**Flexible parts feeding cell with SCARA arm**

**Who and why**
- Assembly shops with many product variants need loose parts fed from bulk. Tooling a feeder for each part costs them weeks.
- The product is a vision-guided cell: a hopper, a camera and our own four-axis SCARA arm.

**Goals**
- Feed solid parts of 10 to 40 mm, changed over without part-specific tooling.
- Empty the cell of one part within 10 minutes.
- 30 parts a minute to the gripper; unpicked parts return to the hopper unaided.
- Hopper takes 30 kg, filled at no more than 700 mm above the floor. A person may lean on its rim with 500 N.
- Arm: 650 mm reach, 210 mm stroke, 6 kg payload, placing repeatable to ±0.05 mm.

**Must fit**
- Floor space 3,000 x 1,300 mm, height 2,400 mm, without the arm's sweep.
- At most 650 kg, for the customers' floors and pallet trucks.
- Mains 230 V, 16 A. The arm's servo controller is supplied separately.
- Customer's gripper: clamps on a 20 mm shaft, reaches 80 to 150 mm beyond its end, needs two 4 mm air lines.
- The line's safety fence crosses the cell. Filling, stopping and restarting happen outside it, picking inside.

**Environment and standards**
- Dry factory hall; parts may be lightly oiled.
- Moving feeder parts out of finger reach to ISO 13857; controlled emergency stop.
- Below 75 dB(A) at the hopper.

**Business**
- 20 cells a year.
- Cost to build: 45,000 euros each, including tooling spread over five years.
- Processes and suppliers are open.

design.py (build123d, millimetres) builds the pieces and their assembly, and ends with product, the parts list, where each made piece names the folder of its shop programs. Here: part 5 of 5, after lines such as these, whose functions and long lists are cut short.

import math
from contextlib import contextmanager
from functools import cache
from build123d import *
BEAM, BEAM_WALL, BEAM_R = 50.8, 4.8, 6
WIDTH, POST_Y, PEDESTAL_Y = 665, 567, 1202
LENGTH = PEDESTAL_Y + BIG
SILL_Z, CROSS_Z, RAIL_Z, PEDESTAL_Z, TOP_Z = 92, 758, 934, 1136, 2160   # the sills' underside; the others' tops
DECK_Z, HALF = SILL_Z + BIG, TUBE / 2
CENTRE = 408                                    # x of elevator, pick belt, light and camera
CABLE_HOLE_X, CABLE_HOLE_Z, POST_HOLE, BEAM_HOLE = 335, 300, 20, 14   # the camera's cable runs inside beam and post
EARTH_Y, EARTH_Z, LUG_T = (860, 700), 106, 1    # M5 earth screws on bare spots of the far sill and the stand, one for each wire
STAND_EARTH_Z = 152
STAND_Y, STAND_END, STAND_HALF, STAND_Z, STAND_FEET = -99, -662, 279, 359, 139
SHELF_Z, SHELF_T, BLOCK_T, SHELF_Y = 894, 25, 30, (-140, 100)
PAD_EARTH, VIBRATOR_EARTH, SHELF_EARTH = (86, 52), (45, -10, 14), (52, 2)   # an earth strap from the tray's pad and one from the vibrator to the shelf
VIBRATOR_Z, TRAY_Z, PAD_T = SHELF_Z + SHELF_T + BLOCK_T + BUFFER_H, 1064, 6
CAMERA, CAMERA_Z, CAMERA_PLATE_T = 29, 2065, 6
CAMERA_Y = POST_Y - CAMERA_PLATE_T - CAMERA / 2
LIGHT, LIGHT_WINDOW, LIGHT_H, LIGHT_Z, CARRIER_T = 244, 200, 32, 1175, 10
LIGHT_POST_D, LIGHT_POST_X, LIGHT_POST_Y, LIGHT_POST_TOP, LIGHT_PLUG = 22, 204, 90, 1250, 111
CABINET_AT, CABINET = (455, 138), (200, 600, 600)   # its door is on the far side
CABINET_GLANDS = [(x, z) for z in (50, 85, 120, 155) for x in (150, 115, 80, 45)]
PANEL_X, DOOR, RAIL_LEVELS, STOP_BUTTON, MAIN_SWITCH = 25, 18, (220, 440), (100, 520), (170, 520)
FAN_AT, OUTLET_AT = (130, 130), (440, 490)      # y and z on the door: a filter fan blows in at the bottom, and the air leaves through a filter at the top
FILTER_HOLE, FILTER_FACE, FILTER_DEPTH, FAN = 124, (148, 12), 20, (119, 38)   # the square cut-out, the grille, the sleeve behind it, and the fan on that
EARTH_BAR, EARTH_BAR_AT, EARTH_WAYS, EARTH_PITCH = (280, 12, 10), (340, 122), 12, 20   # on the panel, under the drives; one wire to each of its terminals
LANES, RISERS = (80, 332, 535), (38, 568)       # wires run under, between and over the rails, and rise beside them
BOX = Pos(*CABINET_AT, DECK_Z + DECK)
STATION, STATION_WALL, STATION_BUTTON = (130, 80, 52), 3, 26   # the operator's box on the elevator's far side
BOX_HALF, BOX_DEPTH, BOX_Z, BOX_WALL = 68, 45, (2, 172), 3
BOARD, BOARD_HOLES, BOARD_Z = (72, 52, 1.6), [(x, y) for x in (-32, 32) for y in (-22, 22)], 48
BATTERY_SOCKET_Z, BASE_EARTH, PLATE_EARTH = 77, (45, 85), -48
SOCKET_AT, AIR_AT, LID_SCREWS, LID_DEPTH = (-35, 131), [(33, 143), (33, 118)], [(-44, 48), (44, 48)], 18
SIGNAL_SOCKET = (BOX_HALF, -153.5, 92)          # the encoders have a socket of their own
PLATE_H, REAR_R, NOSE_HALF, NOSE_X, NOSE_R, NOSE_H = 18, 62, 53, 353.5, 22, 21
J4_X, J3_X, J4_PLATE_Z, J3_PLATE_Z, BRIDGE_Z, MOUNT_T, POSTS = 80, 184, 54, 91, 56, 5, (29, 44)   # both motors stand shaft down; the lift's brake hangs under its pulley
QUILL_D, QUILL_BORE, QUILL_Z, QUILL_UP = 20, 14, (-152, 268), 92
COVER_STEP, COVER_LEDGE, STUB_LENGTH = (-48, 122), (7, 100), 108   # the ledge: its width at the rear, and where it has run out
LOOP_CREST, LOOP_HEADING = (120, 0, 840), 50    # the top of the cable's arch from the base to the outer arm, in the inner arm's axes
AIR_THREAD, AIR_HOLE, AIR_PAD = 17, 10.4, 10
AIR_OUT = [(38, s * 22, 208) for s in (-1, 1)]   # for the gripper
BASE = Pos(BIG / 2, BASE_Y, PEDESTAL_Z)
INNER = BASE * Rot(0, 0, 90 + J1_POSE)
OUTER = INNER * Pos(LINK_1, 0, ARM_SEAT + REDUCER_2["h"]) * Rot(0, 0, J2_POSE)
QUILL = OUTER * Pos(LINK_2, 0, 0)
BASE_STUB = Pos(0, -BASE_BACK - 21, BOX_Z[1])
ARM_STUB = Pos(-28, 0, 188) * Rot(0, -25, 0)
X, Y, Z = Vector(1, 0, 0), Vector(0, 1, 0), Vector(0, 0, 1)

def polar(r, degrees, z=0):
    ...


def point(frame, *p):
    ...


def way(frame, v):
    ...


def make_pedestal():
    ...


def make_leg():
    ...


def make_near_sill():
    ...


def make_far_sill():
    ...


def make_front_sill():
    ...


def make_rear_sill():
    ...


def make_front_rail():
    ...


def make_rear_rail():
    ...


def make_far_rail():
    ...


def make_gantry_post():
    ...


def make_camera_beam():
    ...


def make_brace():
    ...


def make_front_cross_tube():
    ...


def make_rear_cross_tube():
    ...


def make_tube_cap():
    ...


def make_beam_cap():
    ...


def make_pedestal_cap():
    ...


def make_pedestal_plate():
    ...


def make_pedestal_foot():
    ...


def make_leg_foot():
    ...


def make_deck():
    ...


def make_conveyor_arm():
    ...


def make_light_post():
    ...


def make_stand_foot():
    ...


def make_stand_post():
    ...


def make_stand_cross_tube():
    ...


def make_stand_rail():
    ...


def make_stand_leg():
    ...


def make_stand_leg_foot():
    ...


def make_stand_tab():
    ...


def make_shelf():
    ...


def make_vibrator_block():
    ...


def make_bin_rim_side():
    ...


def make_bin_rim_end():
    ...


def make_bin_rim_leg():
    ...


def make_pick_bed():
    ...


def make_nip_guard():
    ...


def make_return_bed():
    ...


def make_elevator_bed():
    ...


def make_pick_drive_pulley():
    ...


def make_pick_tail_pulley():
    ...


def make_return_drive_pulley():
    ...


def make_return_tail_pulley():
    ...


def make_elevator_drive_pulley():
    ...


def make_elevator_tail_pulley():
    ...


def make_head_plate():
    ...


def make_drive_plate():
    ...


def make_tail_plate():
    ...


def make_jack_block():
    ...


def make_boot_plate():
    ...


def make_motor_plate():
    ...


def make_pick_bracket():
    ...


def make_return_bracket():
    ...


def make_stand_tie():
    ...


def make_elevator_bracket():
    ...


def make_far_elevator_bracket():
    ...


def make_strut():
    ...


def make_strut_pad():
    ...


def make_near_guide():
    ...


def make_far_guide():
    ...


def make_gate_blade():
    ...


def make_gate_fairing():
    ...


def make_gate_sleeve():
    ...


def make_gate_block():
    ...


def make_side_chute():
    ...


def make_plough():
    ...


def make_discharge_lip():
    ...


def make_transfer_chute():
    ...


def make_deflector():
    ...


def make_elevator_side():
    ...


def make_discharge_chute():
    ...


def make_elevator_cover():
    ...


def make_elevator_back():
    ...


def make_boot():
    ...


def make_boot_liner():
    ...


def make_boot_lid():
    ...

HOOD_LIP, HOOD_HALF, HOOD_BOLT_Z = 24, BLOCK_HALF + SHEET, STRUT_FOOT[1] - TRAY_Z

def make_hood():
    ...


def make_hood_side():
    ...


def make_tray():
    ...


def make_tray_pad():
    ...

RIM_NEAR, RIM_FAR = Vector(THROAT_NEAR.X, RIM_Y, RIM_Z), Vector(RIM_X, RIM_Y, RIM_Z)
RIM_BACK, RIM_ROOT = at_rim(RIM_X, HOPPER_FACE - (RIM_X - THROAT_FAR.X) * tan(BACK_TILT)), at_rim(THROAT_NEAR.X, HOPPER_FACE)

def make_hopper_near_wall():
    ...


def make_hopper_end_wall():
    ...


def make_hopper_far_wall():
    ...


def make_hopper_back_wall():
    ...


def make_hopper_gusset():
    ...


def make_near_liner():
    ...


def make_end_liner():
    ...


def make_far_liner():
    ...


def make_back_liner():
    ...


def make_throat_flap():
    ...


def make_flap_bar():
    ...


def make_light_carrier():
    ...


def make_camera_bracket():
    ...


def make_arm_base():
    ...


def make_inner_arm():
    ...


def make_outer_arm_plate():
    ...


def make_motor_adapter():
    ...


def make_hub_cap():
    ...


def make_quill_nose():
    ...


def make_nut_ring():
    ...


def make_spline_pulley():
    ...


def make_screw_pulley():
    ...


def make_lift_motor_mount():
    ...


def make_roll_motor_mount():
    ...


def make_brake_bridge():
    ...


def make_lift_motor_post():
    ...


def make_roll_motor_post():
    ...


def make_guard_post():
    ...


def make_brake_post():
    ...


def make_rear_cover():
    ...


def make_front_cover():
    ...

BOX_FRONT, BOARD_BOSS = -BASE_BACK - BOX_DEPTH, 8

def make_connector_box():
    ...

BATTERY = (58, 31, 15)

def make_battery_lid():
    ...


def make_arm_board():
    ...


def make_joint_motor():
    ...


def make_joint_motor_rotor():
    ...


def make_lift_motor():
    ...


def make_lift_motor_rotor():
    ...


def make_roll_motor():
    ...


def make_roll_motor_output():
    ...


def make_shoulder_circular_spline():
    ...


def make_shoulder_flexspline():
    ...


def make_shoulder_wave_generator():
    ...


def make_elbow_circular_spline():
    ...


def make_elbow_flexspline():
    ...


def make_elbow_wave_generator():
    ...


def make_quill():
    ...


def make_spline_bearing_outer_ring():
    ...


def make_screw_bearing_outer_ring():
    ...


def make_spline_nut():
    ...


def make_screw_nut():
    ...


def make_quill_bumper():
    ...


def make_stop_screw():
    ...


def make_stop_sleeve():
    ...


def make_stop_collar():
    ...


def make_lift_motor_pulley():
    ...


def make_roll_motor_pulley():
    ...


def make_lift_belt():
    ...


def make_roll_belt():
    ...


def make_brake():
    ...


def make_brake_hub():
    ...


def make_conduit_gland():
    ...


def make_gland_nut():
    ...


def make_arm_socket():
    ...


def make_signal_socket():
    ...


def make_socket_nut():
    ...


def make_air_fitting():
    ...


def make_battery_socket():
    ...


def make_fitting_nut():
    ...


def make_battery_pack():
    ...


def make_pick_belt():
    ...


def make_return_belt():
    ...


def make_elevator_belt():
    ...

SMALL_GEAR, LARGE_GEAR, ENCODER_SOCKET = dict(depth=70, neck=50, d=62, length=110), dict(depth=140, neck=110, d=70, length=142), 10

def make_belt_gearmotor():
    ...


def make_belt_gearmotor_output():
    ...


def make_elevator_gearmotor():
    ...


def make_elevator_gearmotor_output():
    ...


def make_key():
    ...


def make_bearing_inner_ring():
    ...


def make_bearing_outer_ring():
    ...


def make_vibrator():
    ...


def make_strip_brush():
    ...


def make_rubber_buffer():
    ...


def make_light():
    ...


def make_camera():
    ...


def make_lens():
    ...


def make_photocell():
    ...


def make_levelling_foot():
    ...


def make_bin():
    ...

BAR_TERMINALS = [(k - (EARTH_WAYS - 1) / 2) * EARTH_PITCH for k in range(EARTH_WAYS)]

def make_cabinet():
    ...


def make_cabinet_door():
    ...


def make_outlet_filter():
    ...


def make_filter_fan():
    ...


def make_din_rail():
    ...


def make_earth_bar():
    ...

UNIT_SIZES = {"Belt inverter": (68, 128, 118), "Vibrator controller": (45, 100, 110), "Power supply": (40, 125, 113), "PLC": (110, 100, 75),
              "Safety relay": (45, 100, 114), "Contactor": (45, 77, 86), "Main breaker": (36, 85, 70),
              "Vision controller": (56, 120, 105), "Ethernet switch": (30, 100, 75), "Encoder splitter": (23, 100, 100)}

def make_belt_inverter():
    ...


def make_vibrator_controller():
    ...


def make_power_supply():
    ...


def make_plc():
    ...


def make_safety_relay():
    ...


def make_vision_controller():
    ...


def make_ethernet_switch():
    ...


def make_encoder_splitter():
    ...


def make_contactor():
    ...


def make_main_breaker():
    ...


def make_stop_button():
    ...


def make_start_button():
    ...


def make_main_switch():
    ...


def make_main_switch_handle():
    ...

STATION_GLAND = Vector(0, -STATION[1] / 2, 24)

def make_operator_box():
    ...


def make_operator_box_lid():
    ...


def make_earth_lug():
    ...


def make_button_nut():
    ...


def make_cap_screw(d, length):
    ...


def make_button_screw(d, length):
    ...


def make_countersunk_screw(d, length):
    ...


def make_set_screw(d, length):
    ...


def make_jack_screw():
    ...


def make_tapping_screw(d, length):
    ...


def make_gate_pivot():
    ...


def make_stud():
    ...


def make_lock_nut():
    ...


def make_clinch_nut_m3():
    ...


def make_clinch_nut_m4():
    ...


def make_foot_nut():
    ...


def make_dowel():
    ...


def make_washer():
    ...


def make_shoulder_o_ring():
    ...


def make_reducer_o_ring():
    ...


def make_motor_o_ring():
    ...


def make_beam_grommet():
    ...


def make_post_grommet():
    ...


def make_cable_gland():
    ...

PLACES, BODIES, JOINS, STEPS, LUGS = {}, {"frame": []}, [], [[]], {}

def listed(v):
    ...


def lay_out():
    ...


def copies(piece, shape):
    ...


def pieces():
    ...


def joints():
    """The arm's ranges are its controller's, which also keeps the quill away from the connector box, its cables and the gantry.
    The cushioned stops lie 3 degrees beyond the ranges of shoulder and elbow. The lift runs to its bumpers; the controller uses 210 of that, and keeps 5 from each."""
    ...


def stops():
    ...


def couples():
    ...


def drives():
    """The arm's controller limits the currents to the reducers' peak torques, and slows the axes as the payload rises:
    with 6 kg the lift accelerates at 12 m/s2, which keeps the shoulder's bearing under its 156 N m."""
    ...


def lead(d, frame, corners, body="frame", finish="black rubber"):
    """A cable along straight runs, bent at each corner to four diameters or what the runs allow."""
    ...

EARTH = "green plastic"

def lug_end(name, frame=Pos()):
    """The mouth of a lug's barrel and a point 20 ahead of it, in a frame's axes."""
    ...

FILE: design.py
def arm_cables():
    (sx, sz), inside = SOCKET_AT, BOX_FRONT + 12
    mouth, board, up = BASE_STUB.position - Z * 13, BOX_FRONT + BOX_WALL + BOARD_BOSS + BOARD[2] + 7, way(ARM_STUB, Z)
    entry = ARM_STUB.position - up * 13
    stubs = [("frame", BASE * BASE_STUB, 1), ("outer arm", OUTER * ARM_STUB, -1)]
    loop = [[body, listed(point(stub, 0, 0, z)), listed(way(stub, Z) * s)] for body, stub, s in stubs for z in (-13, STUB_LENGTH + 10)[::s]]
    loop.insert(2, ["inner arm", listed(point(INNER, LOOP_CREST)), listed(way(INNER, polar(1, LOOP_HEADING)))])
    fork, lift = entry - up * 16, J3_PLATE_Z + MOUNT_T
    cores = [(5, 4.5, 2.5), (5, -4.5, 2.5), (5, 0, 5.5), (3, 6, -1.5), (3, -6, -1.5)]   # each one's diameter and place in the bundle
    signal, to_floor = Vector(SIGNAL_SOCKET) - X * 12, lambda x: [(x - 4, -125, -90), (x - 4, 20, -200), (x, 30, -380), (x, 30, -800), (x, 130, -860), (x, 130, 6 - PEDESTAL_Z), (x, 260, 6 - PEDESTAL_Z)]
    return [
        {"d": 16, "finish": "black rubber", "through": loop},   # one torsion-rated robot cable (360 degrees a metre) with all cores and both air tubes, slack even with the elbow folded ahead of the base
        lead(12, BASE, [(sx, BOX_FRONT - 8, sz), (sx, BOX_FRONT - 60, sz), (24, BOX_FRONT - 60, 80), (24, BOX_FRONT - 60, -15), *to_floor(90)], finish="dark grey rubber"),
        lead(9, BASE, [signal + X * 20, signal + X * 75, (signal.X + 75, signal.Y, -15), *to_floor(102)], finish="dark grey rubber"),
        lead(5, BASE, [(sx + 4, inside, sz - 6), (-14, -140, 112), (0, -85, 112), (0, -62, 130), (0, -39, 130)]),
        lead(4, BASE, [signal + Y * 4, (14, signal.Y + 4, signal.Z), (0, -90, 78), (0, -37, 78)]),
        lead(4, BASE, [signal + Z * 4, (16, signal.Y, signal.Z + 4), (-0.5, signal.Y, 112), mouth - X * 0.5]),
        *[lead(d, BASE, [(sx + a, inside, sz + b), (sx + a, -144 - a, sz + b), (-b, -148 - a, sz + b), mouth - Vector(b, a)]) for d, a, b in cores],
        lead(3, BASE, [(sx + 8, inside, sz - 3), (-15, -138, 122), (BASE_EARTH[0], -135, 122), lug_end("base", BASE)[0]], finish=EARTH),
        lead(3, BASE, [signal - Z * 5, (22, signal.Y, signal.Z - 5), (-22, -140, 84), (-22, -140, BOARD_Z + 14), (-22, board, BOARD_Z + 14)]),
        *[lead(2, BASE, run, finish=colour) for x, colour in ((1.25, "red plastic"), (-1.25, "black plastic")) for run in (
            [(x, BOX_FRONT - 5, BOARD_Z + BATTERY[1] / 2), (x, BOX_FRONT - 5, BATTERY_SOCKET_Z - 4.5)],
            [(x, BOX_FRONT + 9, BATTERY_SOCKET_Z), (x, -146, BATTERY_SOCKET_Z), (x, -146, BOARD_Z + 14), (x, board, BOARD_Z + 14)])],
        *[lead(4, BASE, [(x, BOX_FRONT + AIR_THREAD - 2, z), (x, -146 + 6 * k, z), (4, -156 + 6 * k, z - 2), mouth + Vector(4, 6 * k - 3, 0)], finish="blue plastic") for k, (x, z) in enumerate(AIR_AT)],
        *[lead(4, OUTER, [entry, fork, (18, y, 168), (x, y, 176), (x, y, z - AIR_THREAD + 2)], "outer arm", "blue plastic") for x, y, z in AIR_OUT],
        lead(5, OUTER, [entry, fork, (8, 22, 146), (26, 47, 130), (26, 47, 51), (8, 35, 51)], "outer arm"),
        lead(4, OUTER, [entry, fork, (-10, 22, 144), (0, 34, 136), (0, 34, 109)], "outer arm"),
        lead(5, OUTER, [entry, fork, (20, -25, 138), (J4_X - 7, -25, 138)], "outer arm"),
        lead(3, OUTER, [entry, fork, (22, -10, 158), (52, -23, 170), (J4_X - 7, -23, 170)], "outer arm"),
        lead(5, OUTER, [entry, fork, (30, 36, 150), (104, 36, lift + 33), (120, 0, lift + 33), (J3_X - 39, 0, lift + 33)], "outer arm"),
        lead(4, OUTER, [entry, fork, (30, 29, 156), (104, 29, lift + 53), (122, 0, lift + 53), (J3_X - 37, 0, lift + 53)], "outer arm"),
        lead(3, OUTER, [entry, fork, (30, 30, 142), (100, 28, 116), (132, 0, 104), (132, 0, BRIDGE_Z - 14), (J3_X - 23, 0, BRIDGE_Z - 14)], "outer arm"),
        lead(3, OUTER, [entry, fork, (-35, 0, 140), (-35, 0, PLATE_H + 5)], "outer arm", EARTH),
    ]


def terminal(unit, side, along=0, copy=0, depth=30):
    """A terminal on top of a unit (side 1) or under it (-1), and a point 12 clear of it, in the cabinet's axes."""
    return [point(BOX.inverse() * PLACES[unit][copy], along, side * (UNIT_SIZES[unit][1] / 2 + gap), depth) for gap in (0, 12)]


def bar_terminal(k, side=-1):
    """The earth bar's k-th hole, whose screw presses the wire on its floor, and a point over the bar (side 1) or under it (-1)."""
    (_, w, t), (y, z) = EARTH_BAR, EARTH_BAR_AT
    return [Vector(PANEL_X + t / 2 - 0.5, y + BAR_TERMINALS[k], z + side * gap) for gap in (0, w / 2 + 12)]


def over_hinge(end, z):
    """From something on the door, along the door to its hinges, and up or down to a lane."""
    x, y = CABINET[0] - DOOR - 10, RISERS[1]
    return [*end, Vector(x, y, end[-1].Z), Vector(x, y, z + 20)]


def lane(end):
    return min(LANES, key=lambda z: abs(z - end[-1].Z))


def wire(k, a, b, finish):
    """The k-th wire inside the cabinet. Each has its own place in the lanes."""
    x, shift = PANEL_X + 16 + 5 * (k % 7), 5 * (k // 7) - 10
    ends = [Vector(x, end[-1].Y, lane(end) + shift) for end in (a, b)]
    riser = min(RISERS, key=lambda y: abs(2 * y - ends[0].Y - ends[1].Y)) + shift / 2
    climb = [Vector(x, riser, end.Z) for end in ends if lane(a) != lane(b)]
    middle = [ends[0], *climb, ends[1]] if climb or abs(ends[0].Y - ends[1].Y) > 10 else []
    return lead(3, BOX, [*a, *middle, *b[::-1]], finish=finish)


def cabinet_wires():
    t, inverters, (y, z), door = terminal, range(3), MAIN_SWITCH, CABINET[0]
    fed, earth_in = (over_hinge([Vector(door - 40, y + dy, z - down) for down in (22, drop)], to) for dy, drop, to in ((0, 60, LANES[1]), (14, 70, LANES[0])))
    stop = over_hinge([Vector(door - 45, *STOP_BUTTON), Vector(door - 70, *STOP_BUTTON), Vector(door - 70, STOP_BUTTON[0], 570)], LANES[2])
    fan = lambda up: over_hinge([Vector(door - FILTER_DEPTH - 8, FAN_AT[0] + FAN[0] / 2 + gap, FAN_AT[1] + up) for gap in (0, 20)], LANES[1])
    wires = {
        "grey plastic": [   # 230 V
            (fed, t("Main breaker", -1)), (t("Main breaker", 1, -9), t("Contactor", 1, 0, 1)), (t("Main breaker", 1, 9), t("Power supply", 1, -14)), (t("Contactor", -1, 0, 1), t("Contactor", 1)),
            (t("Contactor", -1, 15), t("Vibrator controller", 1, -12)), *[(t("Contactor", -1, 5 - 10 * k), t("Belt inverter", 1, -24, k)) for k in inverters]],
        "blue plastic": [   # 24 V
            (t("Power supply", 1, 16 - 5 * k), t(unit, 1, 6 - UNIT_SIZES[unit][0] / 2)) for k, unit in enumerate(("Safety relay", "PLC", "Encoder splitter", "Ethernet switch", "Vision controller"))],
        "yellow plastic": [   # the stop
            (stop, t("Safety relay", 1)), (t("Safety relay", 1, 16), t("PLC", 1, -35)), (t("Safety relay", -1, -19), t("Contactor", -1, 15, 1)), (t("Safety relay", -1, -13), t("Contactor", 1, 15)),
            *[(t("Safety relay", -1, 19 - 6 * k), t("Belt inverter", 1, 24, k)) for k in inverters]],
        "white plastic": [   # speeds, belt count and trigger
            *[(t("PLC", -1, 10 - 15 * k), t("Belt inverter", 1, 0, k)) for k in inverters], (t("PLC", -1, -45), t("Vibrator controller", 1, 12)),
            (t("Encoder splitter", -1, -6), t("PLC", -1, 45)), (t("PLC", 1, 10), t("Vision controller", 1, 15))],
        "orange plastic": [(t("PLC", 1, 40), t("Ethernet switch", 1)), (t("Vision controller", 1, -5), t("Ethernet switch", 1, 9))],   # Ethernet
        EARTH: [(bar_terminal(1), t("Power supply", -1, -14)), (bar_terminal(2), lug_end("panel", BOX)), (bar_terminal(8), over_hinge(lug_end("door", BOX), LANES[0])), (bar_terminal(9), earth_in)],
        "dark blue plastic": [(t("Power supply", -1, side), fan(side)) for side in (-4, 4)]}   # 24 V and 0 V to the filter fan
    drives = [(0, t("Vibrator controller", -1, 15, depth=12)), *[(11 - 4 * k, t("Belt inverter", -1, 0, k, 12)) for k in inverters]]
    return ([wire(k, *run) for k, run in enumerate((a, b, finish) for finish, runs in wires.items() for a, b in runs)]
            + [lead(3, BOX, [*bar_terminal(k, 1), *end[::-1]], finish=EARTH) for k, end in drives])


def cell_cables():
    """They run on the frame's far side."""
    skin, here, t = WIDTH + 6, Pos(), terminal

    def leave(k, start):
        """From a terminal through gland k."""
        (x, low), wall, (row, column) = CABINET_GLANDS[k], CABINET[1], divmod(k, 4)
        z, drop = low if lane(start) == LANES[0] else max(lane(start) + 8 - 2 * k, start[-1].Z * (lane(start) == LANES[2])), wall - 70 + 9 * row
        inside = [*start[:-1], (start[-1].X, start[-1].Y, z), (x, drop, z)] + [(x, drop, low)] * (z != low)
        return [point(BOX, c) for c in (*inside, (x, wall + 42 + 8 * column, low))]

    def along_sill(k, start, y):
        """On to the far sill, and along it to y."""
        run, x, z = leave(k, start), skin + 7 * (k // 4), EARTH_Z + 14 + 7.5 * k
        return run + [(x, run[-1].Y, run[-1].Z), (x, run[-1].Y, z), (skin, y, z)]

    def to_controller(d, k, start, y, finish):
        """Out along the floor, to the arm's controller or the plant's supply."""
        x = skin + (y - 1000) / 3
        return lead(d, here, along_sill(k, start, y) + [(x, y, 4), (x, LENGTH + 150, 4)], finish=finish)

    return_box, pick_box = ([point(m, 92, 36, z) for z in (100, 57)] for m in PLACES["Belt gearmotor"])
    return_count, pick_count = ([point(m, SMALL_GEAR["neck"] + SMALL_GEAR["length"] + ENCODER_SOCKET + x, 0, SMALL_GEAR["depth"] / 2) for x in (35, 0)] for m in PLACES["Belt gearmotor"])
    lift_box = [point(PLACES["Elevator gearmotor"][0], 137, y, 61) for y in (-105, -22)]
    light, eye = Vector(CENTRE + LIGHT_PLUG + 5, CAMERA_Y, LIGHT_Z + CARRIER_T + 26), Vector(CENTRE + 2, CAMERA_Y - 3, CAMERA_Z + 48)
    cell, heap = (point(place, 17, 0, 5) for place in PLACES["Photocell"])
    beam, post, tail, column = Vector(CABLE_HOLE_X, POST_Y + BEAM / 2 + 2, TOP_Z - BEAM / 2), Vector(HALF, POST_Y + HALF, CABLE_HOLE_Z), LENGTH - HALF, CENTRE + HALF + 16
    camera, station = leave(3, t("Vision controller", -1, -10)), PLACES["Operator box"][0]
    mains = [Vector(CABINET[0] - 40, MAIN_SWITCH[0], MAIN_SWITCH[1] + up) for up in (22, 55)]
    outlet, lower, slack = [point(station, STATION_GLAND + Y * y) for y in (-90, 16)], column + 12, CENTRE + HOOD_HALF + 12
    return [
        lead(7, here, along_sill(2, t("Belt inverter", -1, 18, 0, 55), 60) + [(skin, 60, pick_box[1].Z), pick_box[1]]),
        lead(7, here, along_sill(5, t("Belt inverter", -1, 18, 1, 80), tail) + [(skin, tail, return_box[0].Z), (skin, LENGTH + 60, return_box[0].Z), *return_box]),
        lead(7, here, along_sill(6, t("Belt inverter", -1, 18, 2, 55), -30) + [(column, -30, DECK_Z), (column, -48, STAND_Z + 30), (column, STAND_Y, STAND_Z + 130), (column, STAND_Y, SHELF_Z - 60), (column, lift_box[0].Y, lift_box[0].Z - 20), *lift_box]),
        lead(6, here, along_sill(1, t("Vibrator controller", -1, -8, 0, 80), 20) + [(skin, 20, RAIL_Z + 14), (560, 20, RAIL_Z + 20), (510, 20, VIBRATOR_Z + 14), (CENTRE + 45, 20, VIBRATOR_Z + 14)]),
        lead(5, here, along_sill(9, t("Encoder splitter", -1, 6, 0, 70), 50) + [(skin, 50, RAIL_Z), (skin, pick_count[0].Y, pick_count[0].Z), *pick_count]),
        lead(5, here, along_sill(13, t("PLC", -1, 30, 0, 50), tail + 12) + [(skin, tail + 12, return_count[0].Z), (skin, LENGTH + 60, return_count[0].Z), *return_count]),
        lead(4, here, along_sill(4, t("Power supply", -1, 10, 0, 80), 40) + [(skin, 40, RAIL_Z - 20), (skin, CAMERA_Y + 40, RAIL_Z - 20), (skin, CAMERA_Y + 40, RAIL_Z + 30), (628, CAMERA_Y + 104, RAIL_Z + 80), (628, CAMERA_Y + 104, LIGHT_Z - 60), (630, CAMERA_Y + 45, LIGHT_Z - 25), (630, CAMERA_Y + 45, LIGHT_Z + 22), (560, CAMERA_Y + 10, LIGHT_Z + 16), light + Vector(6, 0, -6)]),
        lead(4, here, along_sill(8, t("PLC", -1, 0, 0, 50), tail - 15) + [(skin, tail - 15, RAIL_Z + 20), (cell.X + 4, cell.Y + 25, RAIL_Z + 60), cell + Y * 25, cell]),
        lead(4, here, along_sill(12, t("PLC", -1, -30, 0, 50), 30) + [(skin, 30, heap.Z), heap + Y * 40, heap]),
        lead(5, here, camera + [(440, camera[-1].Y, DECK_Z + 9), (140, camera[-1].Y, DECK_Z + 9), (140, post.Y, DECK_Z + 9), post + X * 75, post, (post.X, post.Y, beam.Z - 80), (post.X, beam.Y, beam.Z), beam, beam - Y * 50, eye + Vector(-30, -6, 36), eye + Z * 30, eye]),
        lead(7, here, along_sill(10, t("Safety relay", -1, -10, 0, 78), -42) + [(lower + 30, -42, 124), (lower, -50, STAND_Z + 30), (lower, STAND_Y, STAND_Z + 130), (lower, STAND_Y, CROSS_Z - 90), *outlet], finish="yellow rubber"),
        *[lead(2, station, [STATION_GLAND + Y * 14, (0, -14, 24), (s * (STATION_BUTTON - 8), -6, z)], finish="yellow plastic") for s in (-1, 1) for z in (14, 24)],
        to_controller(7, 7, mains, 1000, "black rubber"),
        to_controller(7, 11, t("Safety relay", -1, 10, 0, 66), 1027, "dark grey rubber"),
        to_controller(5, 14, t("Encoder splitter", -1, 0, 0, 55), 1051, "white plastic"),
        to_controller(6, 15, t("Ethernet switch", -1, 0, 0, 45), 1072, "orange plastic"),
        lead(4, here, along_sill(0, bar_terminal(10), EARTH_Y[0] - 50)[:-2] + [(skin, EARTH_Y[0] - 80, EARTH_Z), *lug_end("frame")[::-1]], finish=EARTH),
        lead(4, here, [*lug_end("frame to stand"), (skin - 3, -25, EARTH_Z), (CENTRE + HALF + 30, -25, STAND_EARTH_Z), *lug_end("stand")[::-1]], finish=EARTH),
        lead(3, here, [*lug_end("tray"), (slack, SHELF_EARTH[0] - 12, VIBRATOR_Z + 40), *lug_end("shelf to tray")[::-1]], finish=EARTH),
        lead(3, here, [*lug_end("vibrator"), (CENTRE + 80, SHELF_EARTH[1], VIBRATOR_Z + 20), (slack, SHELF_EARTH[1], VIBRATOR_Z), *lug_end("shelf to vibrator")[::-1]], finish=EARTH),
    ]


# Supply. Each cable is drawn as one line with all its cores
# 230 V 10 A: mains cord, wired to the plant's supply > lockable main switch on the door > main breaker > two contactors in series > three inverters (1.4 A each, 2.8 A peak) > gearmotors (4 x 1 mm2 with earth),
#   and > vibrator controller (3 A) > vibrator (3 x 0.75 mm2). The PLC sets all four; a jam trips that inverter at its current limit.
# Earth: from the cord, by the main switch's earth terminal, to the earth bar. Its terminals take one wire each: the three inverters, the vibrator controller, the power supply, panel, door and frame.
#   The earth cores of the motors' and the vibrator's cables land on their drives' earth terminals. The stand has a wire from a second screw on the frame, and two slack straps from its shelf
#   bridge the rubber buffers, one to the vibrator and one to the tray. The arm's cable earths its base and its outer arm.
# Vision and tracking: camera > vision controller, which powers it. Vision controller, PLC and the orange cable to the arm's controller meet at the Ethernet switch; that brings the arm each part's place.
#   The pick belt's encoder > splitter > PLC, and > the white cable to the arm's controller. The PLC triggers the camera every 150 mm of belt, and the same pulse, through the splitter,
#   latches the count in the arm's controller. The return belt's encoder goes to the PLC.
# Stop: the two contacts of both stop buttons and the fence's door switches go to the safety relay. Two of its instant contacts stop the arm's controller; the third feeds the quick stop of
#   each inverter and an input of the PLC, which so learns of stop and start (stop category 1). The belts stand after 0.22 s, the pick belt in 70 mm and the elevator in 14; the stretched arm with 6 kg after 0.35 s.
#   Its two delayed contacts follow 0.5 s later: each drops one contactor and one channel of the safe torque off in the inverters and the arm's controller, and the brakes of lift and roll close.
#   One cable to each inverter carries quick stop and both channels. One to each contactor carries its coil and its mirror contact, so a welded contactor blocks the reset.
#   The cell has no fence of its own: that of the line which it feeds crosses it at the hood, and leaves the hopper outside for filling. The operator's box hangs out there on the
#   elevator, with the second stop button and the start button, which is the only reset. The grey cable from the cabinet carries the fence's door switches, and stop and safe torque off to the arm's controller.
# Arm: its controller has a cabinet of its own. One cable brings to the power socket four servo outputs (200 V; shoulder and elbow 2.7 A, 8 A peak; lift 1.5 A, 4.5 A peak;
#   roll 1 A, 3 A peak; 0.75 mm2; 12 poles), the outputs for the brakes of lift and roll (24 V, 0.25 A each; 4 poles) and the earth. A second brings to the signal socket
#   the four encoders' data and supply pairs (5 V, 0.4 A; 16 poles), the battery's voltage from the board's divider (2 poles) and the screen: 19 poles. Each motor has a power lead and an encoder lead.
#   The arm board backs the encoders from the 3.6 V pack, and its 0.47 F hold them for 16 minutes while the pack is changed. Should the turns be lost all the same, each axis is led to its stop
#   (the roll to the quill's flat), which finds the motor's turn; within that turn the encoder is absolute.
#   Two 4 mm tubes lead air from the base's fittings to those on the cover, for a gripper that suits the part.
def cables():
    return arm_cables() + cabinet_wires() + cell_cables()


SHOW = [
    {"move": {"elevator drive": 150, "pick drive": 300, "return drive": 480, "lift": 60}, "seconds": 1, "steady": True},
    {"move": {"shoulder": 28, "elbow": -42, "roll": 90, "elevator drive": 270, "pick drive": 540, "return drive": 860}, "seconds": 0.8},
    {"move": {"lift": -114, "elevator drive": 345, "pick drive": 690, "return drive": 1100}, "seconds": 0.5},
    {"move": {"lift": 90, "elevator drive": 420, "pick drive": 840, "return drive": 1340}, "seconds": 0.5},
    {"move": {"shoulder": 185, "elbow": 95, "roll": -270, "elevator drive": 600, "pick drive": 1200, "return drive": 1920}, "seconds": 1.2},
    {"move": {"lift": -100, "elevator drive": 675, "pick drive": 1350, "return drive": 2160}, "seconds": 0.5},
    {"move": {"lift": 60, "gate": 45, "elevator drive": 750, "pick drive": 1500, "return drive": 2400}, "seconds": 0.5},
    {"move": {"shoulder": 0, "elbow": 0, "roll": 0, "lift": 0, "gate": 0, "elevator drive": 930, "pick drive": 1860, "return drive": 2980}, "seconds": 1.2},
]

if __name__ == "__main__":
    lay_out()

    assembly = Compound(children=[
        *copies("Pedestal", make_pedestal()),  # Pedestal
        *copies("Near sill", make_near_sill()),  # Near sill
        *copies("Leg", make_leg()),  # Leg
        *copies("Front sill", make_front_sill()),  # Front sill
        *copies("Rear sill", make_rear_sill()),  # Rear sill
        *copies("Far sill", make_far_sill()),  # Far sill
        *copies("Pedestal foot", make_pedestal_foot()),  # Pedestal foot
        *copies("Leg foot", make_leg_foot()),  # Leg foot
        *copies("Deck", make_deck()),  # Deck
        *copies("Gantry post", make_gantry_post()),  # Gantry post
        *copies("Front cross tube", make_front_cross_tube()),  # Front cross tube
        *copies("Rear cross tube", make_rear_cross_tube()),  # Rear cross tube
        *copies("Tube cap", make_tube_cap()),  # Tube cap
        *copies("Front rail", make_front_rail()),  # Front rail
        *copies("Rear rail", make_rear_rail()),  # Rear rail
        *copies("Far rail", make_far_rail()),  # Far rail
        *copies("Conveyor arm", make_conveyor_arm()),  # Conveyor arm
        *copies("Pedestal cap", make_pedestal_cap()),  # Pedestal cap
        *copies("Pedestal plate", make_pedestal_plate()),  # Pedestal plate
        *copies("Light post", make_light_post()),  # Light post
        *copies("Camera beam", make_camera_beam()),  # Camera beam
        *copies("Beam cap", make_beam_cap()),  # Beam cap
        *copies("Brace", make_brace()),  # Brace
        *copies("Earth lug", make_earth_lug()),  # Earth lug
        *copies("Levelling foot", make_levelling_foot()),  # Levelling foot
        *copies("Foot nut", make_foot_nut()),  # Foot nut
        *copies("Cabinet", make_cabinet()),  # Cabinet
        *copies("Cable gland", make_cable_gland()),  # Cable gland
        *copies("DIN rail", make_din_rail()),  # DIN rail
        *copies("Belt inverter", make_belt_inverter()),  # Belt inverter
        *copies("Vibrator controller", make_vibrator_controller()),  # Vibrator controller
        *copies("Contactor", make_contactor()),  # Contactor
        *copies("PLC", make_plc()),  # PLC
        *copies("Power supply", make_power_supply()),  # Power supply
        *copies("Safety relay", make_safety_relay()),  # Safety relay
        *copies("Vision controller", make_vision_controller()),  # Vision controller
        *copies("Ethernet switch", make_ethernet_switch()),  # Ethernet switch
        *copies("Encoder splitter", make_encoder_splitter()),  # Encoder splitter
        *copies("Earth bar", make_earth_bar()),  # Earth bar
        *copies("Main breaker", make_main_breaker()),  # Main breaker
        *copies("Cabinet door", make_cabinet_door()),  # Cabinet door
        *copies("Filter fan", make_filter_fan()),  # Filter fan
        *copies("Outlet filter", make_outlet_filter()),  # Outlet filter
        *copies("Stop button", make_stop_button()),  # Stop button
        *copies("Button nut", make_button_nut()),  # Button nut
        *copies("Start button", make_start_button()),  # Start button
        *copies("Main switch", make_main_switch()),  # Main switch
        *copies("Main switch handle", make_main_switch_handle()),  # Main switch handle
        *copies("Operator box", make_operator_box()),  # Operator box
        *copies("Operator box lid", make_operator_box_lid()),  # Operator box lid
        *copies("Bin rim side", make_bin_rim_side()),  # Bin rim side
        *copies("Bin rim end", make_bin_rim_end()),  # Bin rim end
        *copies("Bin rim leg", make_bin_rim_leg()),  # Bin rim leg
        *copies("Bin", make_bin()),  # Bin
        *copies("Return bracket", make_return_bracket()),  # Return bracket
        *copies("Return bed", make_return_bed()),  # Return bed
        *copies("Return drive pulley", make_return_drive_pulley()),  # Return drive pulley
        *copies("Return tail pulley", make_return_tail_pulley()),  # Return tail pulley
        *copies("Return belt", make_return_belt()),  # Return belt
        *copies("Bearing outer ring", make_bearing_outer_ring()),  # Bearing outer ring
        *copies("Bearing inner ring", make_bearing_inner_ring()),  # Bearing inner ring
        *copies("Drive plate", make_drive_plate()),  # Drive plate
        *copies("Head plate", make_head_plate()),  # Head plate
        *copies("Tail plate", make_tail_plate()),  # Tail plate
        *copies("Washer", make_washer()),  # Washer
        *copies("Jack block", make_jack_block()),  # Jack block
        *copies("Key", make_key()),  # Key
        *copies("Belt gearmotor", make_belt_gearmotor()),  # Belt gearmotor
        *copies("Belt gearmotor output", make_belt_gearmotor_output()),  # Belt gearmotor output
        *copies("Near guide", make_near_guide()),  # Near guide
        *copies("Far guide", make_far_guide()),  # Far guide
        *copies("Gate block", make_gate_block()),  # Gate block
        *copies("Gate sleeve", make_gate_sleeve()),  # Gate sleeve
        *copies("Gate pivot", make_gate_pivot()),  # Gate pivot
        *copies("Gate blade", make_gate_blade()),  # Gate blade
        *copies("Gate fairing", make_gate_fairing()),  # Gate fairing
        *copies("Side chute", make_side_chute()),  # Side chute
        *copies("Plough", make_plough()),  # Plough
        *copies("Pick bed", make_pick_bed()),  # Pick bed
        *copies("Guard post", make_guard_post()),  # Guard post
        *copies("Nip guard", make_nip_guard()),  # Nip guard
        *copies("Pick drive pulley", make_pick_drive_pulley()),  # Pick drive pulley
        *copies("Pick tail pulley", make_pick_tail_pulley()),  # Pick tail pulley
        *copies("Pick belt", make_pick_belt()),  # Pick belt
        *copies("Pick bracket", make_pick_bracket()),  # Pick bracket
        *copies("Transfer chute", make_transfer_chute()),  # Transfer chute
        *copies("Clinch nut M3", make_clinch_nut_m3()),  # Clinch nut M3
        *copies("Deflector", make_deflector()),  # Deflector
        *copies("Photocell", make_photocell()),  # Photocell
        *copies("Stand post", make_stand_post()),  # Stand post
        *copies("Stand foot", make_stand_foot()),  # Stand foot
        *copies("Shelf", make_shelf()),  # Shelf
        *copies("Stand cross tube", make_stand_cross_tube()),  # Stand cross tube
        *copies("Stand rail", make_stand_rail()),  # Stand rail
        *copies("Stand leg", make_stand_leg()),  # Stand leg
        *copies("Stand leg foot", make_stand_leg_foot()),  # Stand leg foot
        *copies("Stand tab", make_stand_tab()),  # Stand tab
        *copies("Stand tie", make_stand_tie()),  # Stand tie
        *copies("Vibrator block", make_vibrator_block()),  # Vibrator block
        *copies("Tray", make_tray()),  # Tray
        *copies("Tray pad", make_tray_pad()),  # Tray pad
        *copies("Vibrator", make_vibrator()),  # Vibrator
        *copies("Rubber buffer", make_rubber_buffer()),  # Rubber buffer
        *copies("Hood", make_hood()),  # Hood
        *copies("Hood side", make_hood_side()),  # Hood side
        *copies("Clinch nut M4", make_clinch_nut_m4()),  # Clinch nut M4
        *copies("Elevator bed", make_elevator_bed()),  # Elevator bed
        *copies("Elevator drive pulley", make_elevator_drive_pulley()),  # Elevator drive pulley
        *copies("Elevator tail pulley", make_elevator_tail_pulley()),  # Elevator tail pulley
        *copies("Elevator belt", make_elevator_belt()),  # Elevator belt
        *copies("Elevator side", make_elevator_side()),  # Elevator side
        *copies("Stud", make_stud()),  # Stud
        *copies("Boot plate", make_boot_plate()),  # Boot plate
        *copies("Motor plate", make_motor_plate()),  # Motor plate
        *copies("Elevator gearmotor", make_elevator_gearmotor()),  # Elevator gearmotor
        *copies("Elevator gearmotor output", make_elevator_gearmotor_output()),  # Elevator gearmotor output
        *copies("Elevator cover", make_elevator_cover()),  # Elevator cover
        *copies("Boot", make_boot()),  # Boot
        *copies("Boot liner", make_boot_liner()),  # Boot liner
        *copies("Boot lid", make_boot_lid()),  # Boot lid
        *copies("Elevator back", make_elevator_back()),  # Elevator back
        *copies("Discharge chute", make_discharge_chute()),  # Discharge chute
        *copies("Strip brush", make_strip_brush()),  # Strip brush
        *copies("Elevator bracket", make_elevator_bracket()),  # Elevator bracket
        *copies("Far elevator bracket", make_far_elevator_bracket()),  # Far elevator bracket
        *copies("Strut pad", make_strut_pad()),  # Strut pad
        *copies("Strut", make_strut()),  # Strut
        *copies("Hopper end wall", make_hopper_end_wall()),  # Hopper end wall
        *copies("Hopper near wall", make_hopper_near_wall()),  # Hopper near wall
        *copies("Hopper far wall", make_hopper_far_wall()),  # Hopper far wall
        *copies("Hopper back wall", make_hopper_back_wall()),  # Hopper back wall
        *copies("Hopper gusset", make_hopper_gusset()),  # Hopper gusset
        *copies("Near liner", make_near_liner()),  # Near liner
        *copies("End liner", make_end_liner()),  # End liner
        *copies("Far liner", make_far_liner()),  # Far liner
        *copies("Back liner", make_back_liner()),  # Back liner
        *copies("Lock nut", make_lock_nut()),  # Lock nut
        *copies("Throat flap", make_throat_flap()),  # Throat flap
        *copies("Flap bar", make_flap_bar()),  # Flap bar
        *copies("Discharge lip", make_discharge_lip()),  # Discharge lip
        *copies("Light carrier", make_light_carrier()),  # Light carrier
        *copies("Light", make_light()),  # Light
        *copies("Beam grommet", make_beam_grommet()),  # Beam grommet
        *copies("Post grommet", make_post_grommet()),  # Post grommet
        *copies("Camera bracket", make_camera_bracket()),  # Camera bracket
        *copies("Camera", make_camera()),  # Camera
        *copies("Lens", make_lens()),  # Lens
        *copies("Dowel", make_dowel()),  # Dowel
        *copies("Arm base", make_arm_base()),  # Arm base
        *copies("Motor adapter", make_motor_adapter()),  # Motor adapter
        *copies("Motor O-ring", make_motor_o_ring()),  # Motor O-ring
        *copies("Joint motor", make_joint_motor()),  # Joint motor
        *copies("Joint motor rotor", make_joint_motor_rotor()),  # Joint motor rotor
        *copies("Reducer O-ring", make_reducer_o_ring()),  # Reducer O-ring
        *copies("Shoulder O-ring", make_shoulder_o_ring()),  # Shoulder O-ring
        *copies("Shoulder circular spline", make_shoulder_circular_spline()),  # Shoulder circular spline
        *copies("Shoulder flexspline", make_shoulder_flexspline()),  # Shoulder flexspline
        *copies("Shoulder wave generator", make_shoulder_wave_generator()),  # Shoulder wave generator
        *copies("Stop sleeve", make_stop_sleeve()),  # Stop sleeve
        *copies("Stop screw", make_stop_screw()),  # Stop screw
        *copies("Connector box", make_connector_box()),  # Connector box
        *copies("Battery socket", make_battery_socket()),  # Battery socket
        *copies("Fitting nut", make_fitting_nut()),  # Fitting nut
        *copies("Arm board", make_arm_board()),  # Arm board
        *copies("Conduit gland", make_conduit_gland()),  # Conduit gland
        *copies("Gland nut", make_gland_nut()),  # Gland nut
        *copies("Arm socket", make_arm_socket()),  # Arm socket
        *copies("Socket nut", make_socket_nut()),  # Socket nut
        *copies("Signal socket", make_signal_socket()),  # Signal socket
        *copies("Air fitting", make_air_fitting()),  # Air fitting
        *copies("Battery lid", make_battery_lid()),  # Battery lid
        *copies("Battery pack", make_battery_pack()),  # Battery pack
        *copies("Inner arm", make_inner_arm()),  # Inner arm
        *copies("Hub cap", make_hub_cap()),  # Hub cap
        *copies("Outer arm plate", make_outer_arm_plate()),  # Outer arm plate
        *copies("Quill nose", make_quill_nose()),  # Quill nose
        *copies("Elbow circular spline", make_elbow_circular_spline()),  # Elbow circular spline
        *copies("Elbow flexspline", make_elbow_flexspline()),  # Elbow flexspline
        *copies("Elbow wave generator", make_elbow_wave_generator()),  # Elbow wave generator
        *copies("Spline bearing outer ring", make_spline_bearing_outer_ring()),  # Spline bearing outer ring
        *copies("Spline nut", make_spline_nut()),  # Spline nut
        *copies("Spline pulley", make_spline_pulley()),  # Spline pulley
        *copies("Roll motor post", make_roll_motor_post()),  # Roll motor post
        *copies("Lift motor post", make_lift_motor_post()),  # Lift motor post
        *copies("Roll motor mount", make_roll_motor_mount()),  # Roll motor mount
        *copies("Roll motor", make_roll_motor()),  # Roll motor
        *copies("Roll motor output", make_roll_motor_output()),  # Roll motor output
        *copies("Roll motor pulley", make_roll_motor_pulley()),  # Roll motor pulley
        *copies("Roll belt", make_roll_belt()),  # Roll belt
        *copies("Lift motor mount", make_lift_motor_mount()),  # Lift motor mount
        *copies("Lift motor", make_lift_motor()),  # Lift motor
        *copies("Lift motor rotor", make_lift_motor_rotor()),  # Lift motor rotor
        *copies("Lift motor pulley", make_lift_motor_pulley()),  # Lift motor pulley
        *copies("Nut ring", make_nut_ring()),  # Nut ring
        *copies("Screw bearing outer ring", make_screw_bearing_outer_ring()),  # Screw bearing outer ring
        *copies("Screw nut", make_screw_nut()),  # Screw nut
        *copies("Quill", make_quill()),  # Quill
        *copies("Screw pulley", make_screw_pulley()),  # Screw pulley
        *copies("Lift belt", make_lift_belt()),  # Lift belt
        *copies("Brake post", make_brake_post()),  # Brake post
        *copies("Brake bridge", make_brake_bridge()),  # Brake bridge
        *copies("Brake", make_brake()),  # Brake
        *copies("Brake hub", make_brake_hub()),  # Brake hub
        *copies("Rear cover", make_rear_cover()),  # Rear cover
        *copies("Front cover", make_front_cover()),  # Front cover
        *copies("Stop collar", make_stop_collar()),  # Stop collar
        *copies("Quill bumper", make_quill_bumper()),  # Quill bumper
        *copies("Button screw M4x6", make_button_screw(4, 6)),  # Button screw M4x6
        *copies("Button screw M4x8", make_button_screw(4, 8)),  # Button screw M4x8
        *copies("Button screw M4x10", make_button_screw(4, 10)),  # Button screw M4x10
        *copies("Button screw M4x16", make_button_screw(4, 16)),  # Button screw M4x16
        *copies("Button screw M5x6", make_button_screw(5, 6)),  # Button screw M5x6
        *copies("Button screw M5x8", make_button_screw(5, 8)),  # Button screw M5x8
        *copies("Button screw M5x12", make_button_screw(5, 12)),  # Button screw M5x12
        *copies("Button screw M5x16", make_button_screw(5, 16)),  # Button screw M5x16
        *copies("Button screw M6x8", make_button_screw(6, 8)),  # Button screw M6x8
        *copies("Button screw M6x12", make_button_screw(6, 12)),  # Button screw M6x12
        *copies("Button screw M6x16", make_button_screw(6, 16)),  # Button screw M6x16
        *copies("Button screw M6x20", make_button_screw(6, 20)),  # Button screw M6x20
        *copies("Cap screw M3x8", make_cap_screw(3, 8)),  # Cap screw M3x8
        *copies("Cap screw M3x10", make_cap_screw(3, 10)),  # Cap screw M3x10
        *copies("Cap screw M3x12", make_cap_screw(3, 12)),  # Cap screw M3x12
        *copies("Cap screw M3x16", make_cap_screw(3, 16)),  # Cap screw M3x16
        *copies("Cap screw M4x14", make_cap_screw(4, 14)),  # Cap screw M4x14
        *copies("Cap screw M4x16", make_cap_screw(4, 16)),  # Cap screw M4x16
        *copies("Cap screw M4x40", make_cap_screw(4, 40)),  # Cap screw M4x40
        *copies("Cap screw M4x45", make_cap_screw(4, 45)),  # Cap screw M4x45
        *copies("Cap screw M4x55", make_cap_screw(4, 55)),  # Cap screw M4x55
        *copies("Cap screw M4x90", make_cap_screw(4, 90)),  # Cap screw M4x90
        *copies("Cap screw M5x12", make_cap_screw(5, 12)),  # Cap screw M5x12
        *copies("Cap screw M5x16", make_cap_screw(5, 16)),  # Cap screw M5x16
        *copies("Cap screw M5x20", make_cap_screw(5, 20)),  # Cap screw M5x20
        *copies("Cap screw M5x25", make_cap_screw(5, 25)),  # Cap screw M5x25
        *copies("Cap screw M5x35", make_cap_screw(5, 35)),  # Cap screw M5x35
        *copies("Cap screw M5x40", make_cap_screw(5, 40)),  # Cap screw M5x40
        *copies("Cap screw M6x12", make_cap_screw(6, 12)),  # Cap screw M6x12
        *copies("Cap screw M6x16", make_cap_screw(6, 16)),  # Cap screw M6x16
        *copies("Cap screw M6x20", make_cap_screw(6, 20)),  # Cap screw M6x20
        *copies("Cap screw M6x25", make_cap_screw(6, 25)),  # Cap screw M6x25
        *copies("Cap screw M6x40", make_cap_screw(6, 40)),  # Cap screw M6x40
        *copies("Cap screw M8x12", make_cap_screw(8, 12)),  # Cap screw M8x12
        *copies("Cap screw M8x22", make_cap_screw(8, 22)),  # Cap screw M8x22
        *copies("Cap screw M8x25", make_cap_screw(8, 25)),  # Cap screw M8x25
        *copies("Cap screw M8x65", make_cap_screw(8, 65)),  # Cap screw M8x65
        *copies("Cap screw M10x30", make_cap_screw(10, 30)),  # Cap screw M10x30
        *copies("Countersunk screw M3x8", make_countersunk_screw(3, 8)),  # Countersunk screw M3x8
        *copies("Countersunk screw M4x35", make_countersunk_screw(4, 35)),  # Countersunk screw M4x35
        *copies("Set screw M4x6", make_set_screw(4, 6)),  # Set screw M4x6
        *copies("Set screw M6x20", make_set_screw(6, 20)),  # Set screw M6x20
        *copies("Jack screw", make_jack_screw()),  # Jack screw
        *copies("Tapping screw 2.9x9.5", make_tapping_screw(2.9, 9.5)),  # Tapping screw 2.9x9.5
        *copies("Tapping screw 2.9x13", make_tapping_screw(2.9, 13)),  # Tapping screw 2.9x13
        *copies("Tapping screw 3.5x25", make_tapping_screw(3.5, 25)),  # Tapping screw 3.5x25
    ])

    product = {
        "name": "Flexible parts feeding cell with SCARA",
        "yearly": 20,
        "pieces": pieces(),
        "bodies": BODIES,
        "joins": JOINS,
        "joints": joints(),
        "stops": stops(),
        "couples": couples(),
        "drives": drives(),
        "tools": [{"on": "Quill-1", "at": listed(point(QUILL, 0, 0, QUILL_Z[0])), "payload_kg": 6}],
        "carries": [{"on": ["End liner-1", "Far liner-1", "Back liner-1"], "newtons": 300}],   # 30 kg of parts in the hopper
        "cables": cables(),
        "order": STEPS[0],
        "show": SHOW,
        "spec": {"grams": 550000,
                 "volts": 230, "watts": 800,
                 "loads": [{"on": "Hopper far wall-1", "newtons": 500, "way": [0, 0, -1], "at": listed((RIM_FAR + RIM_BACK) / 2)}]},   # someone leans on the hopper's far rim
    }
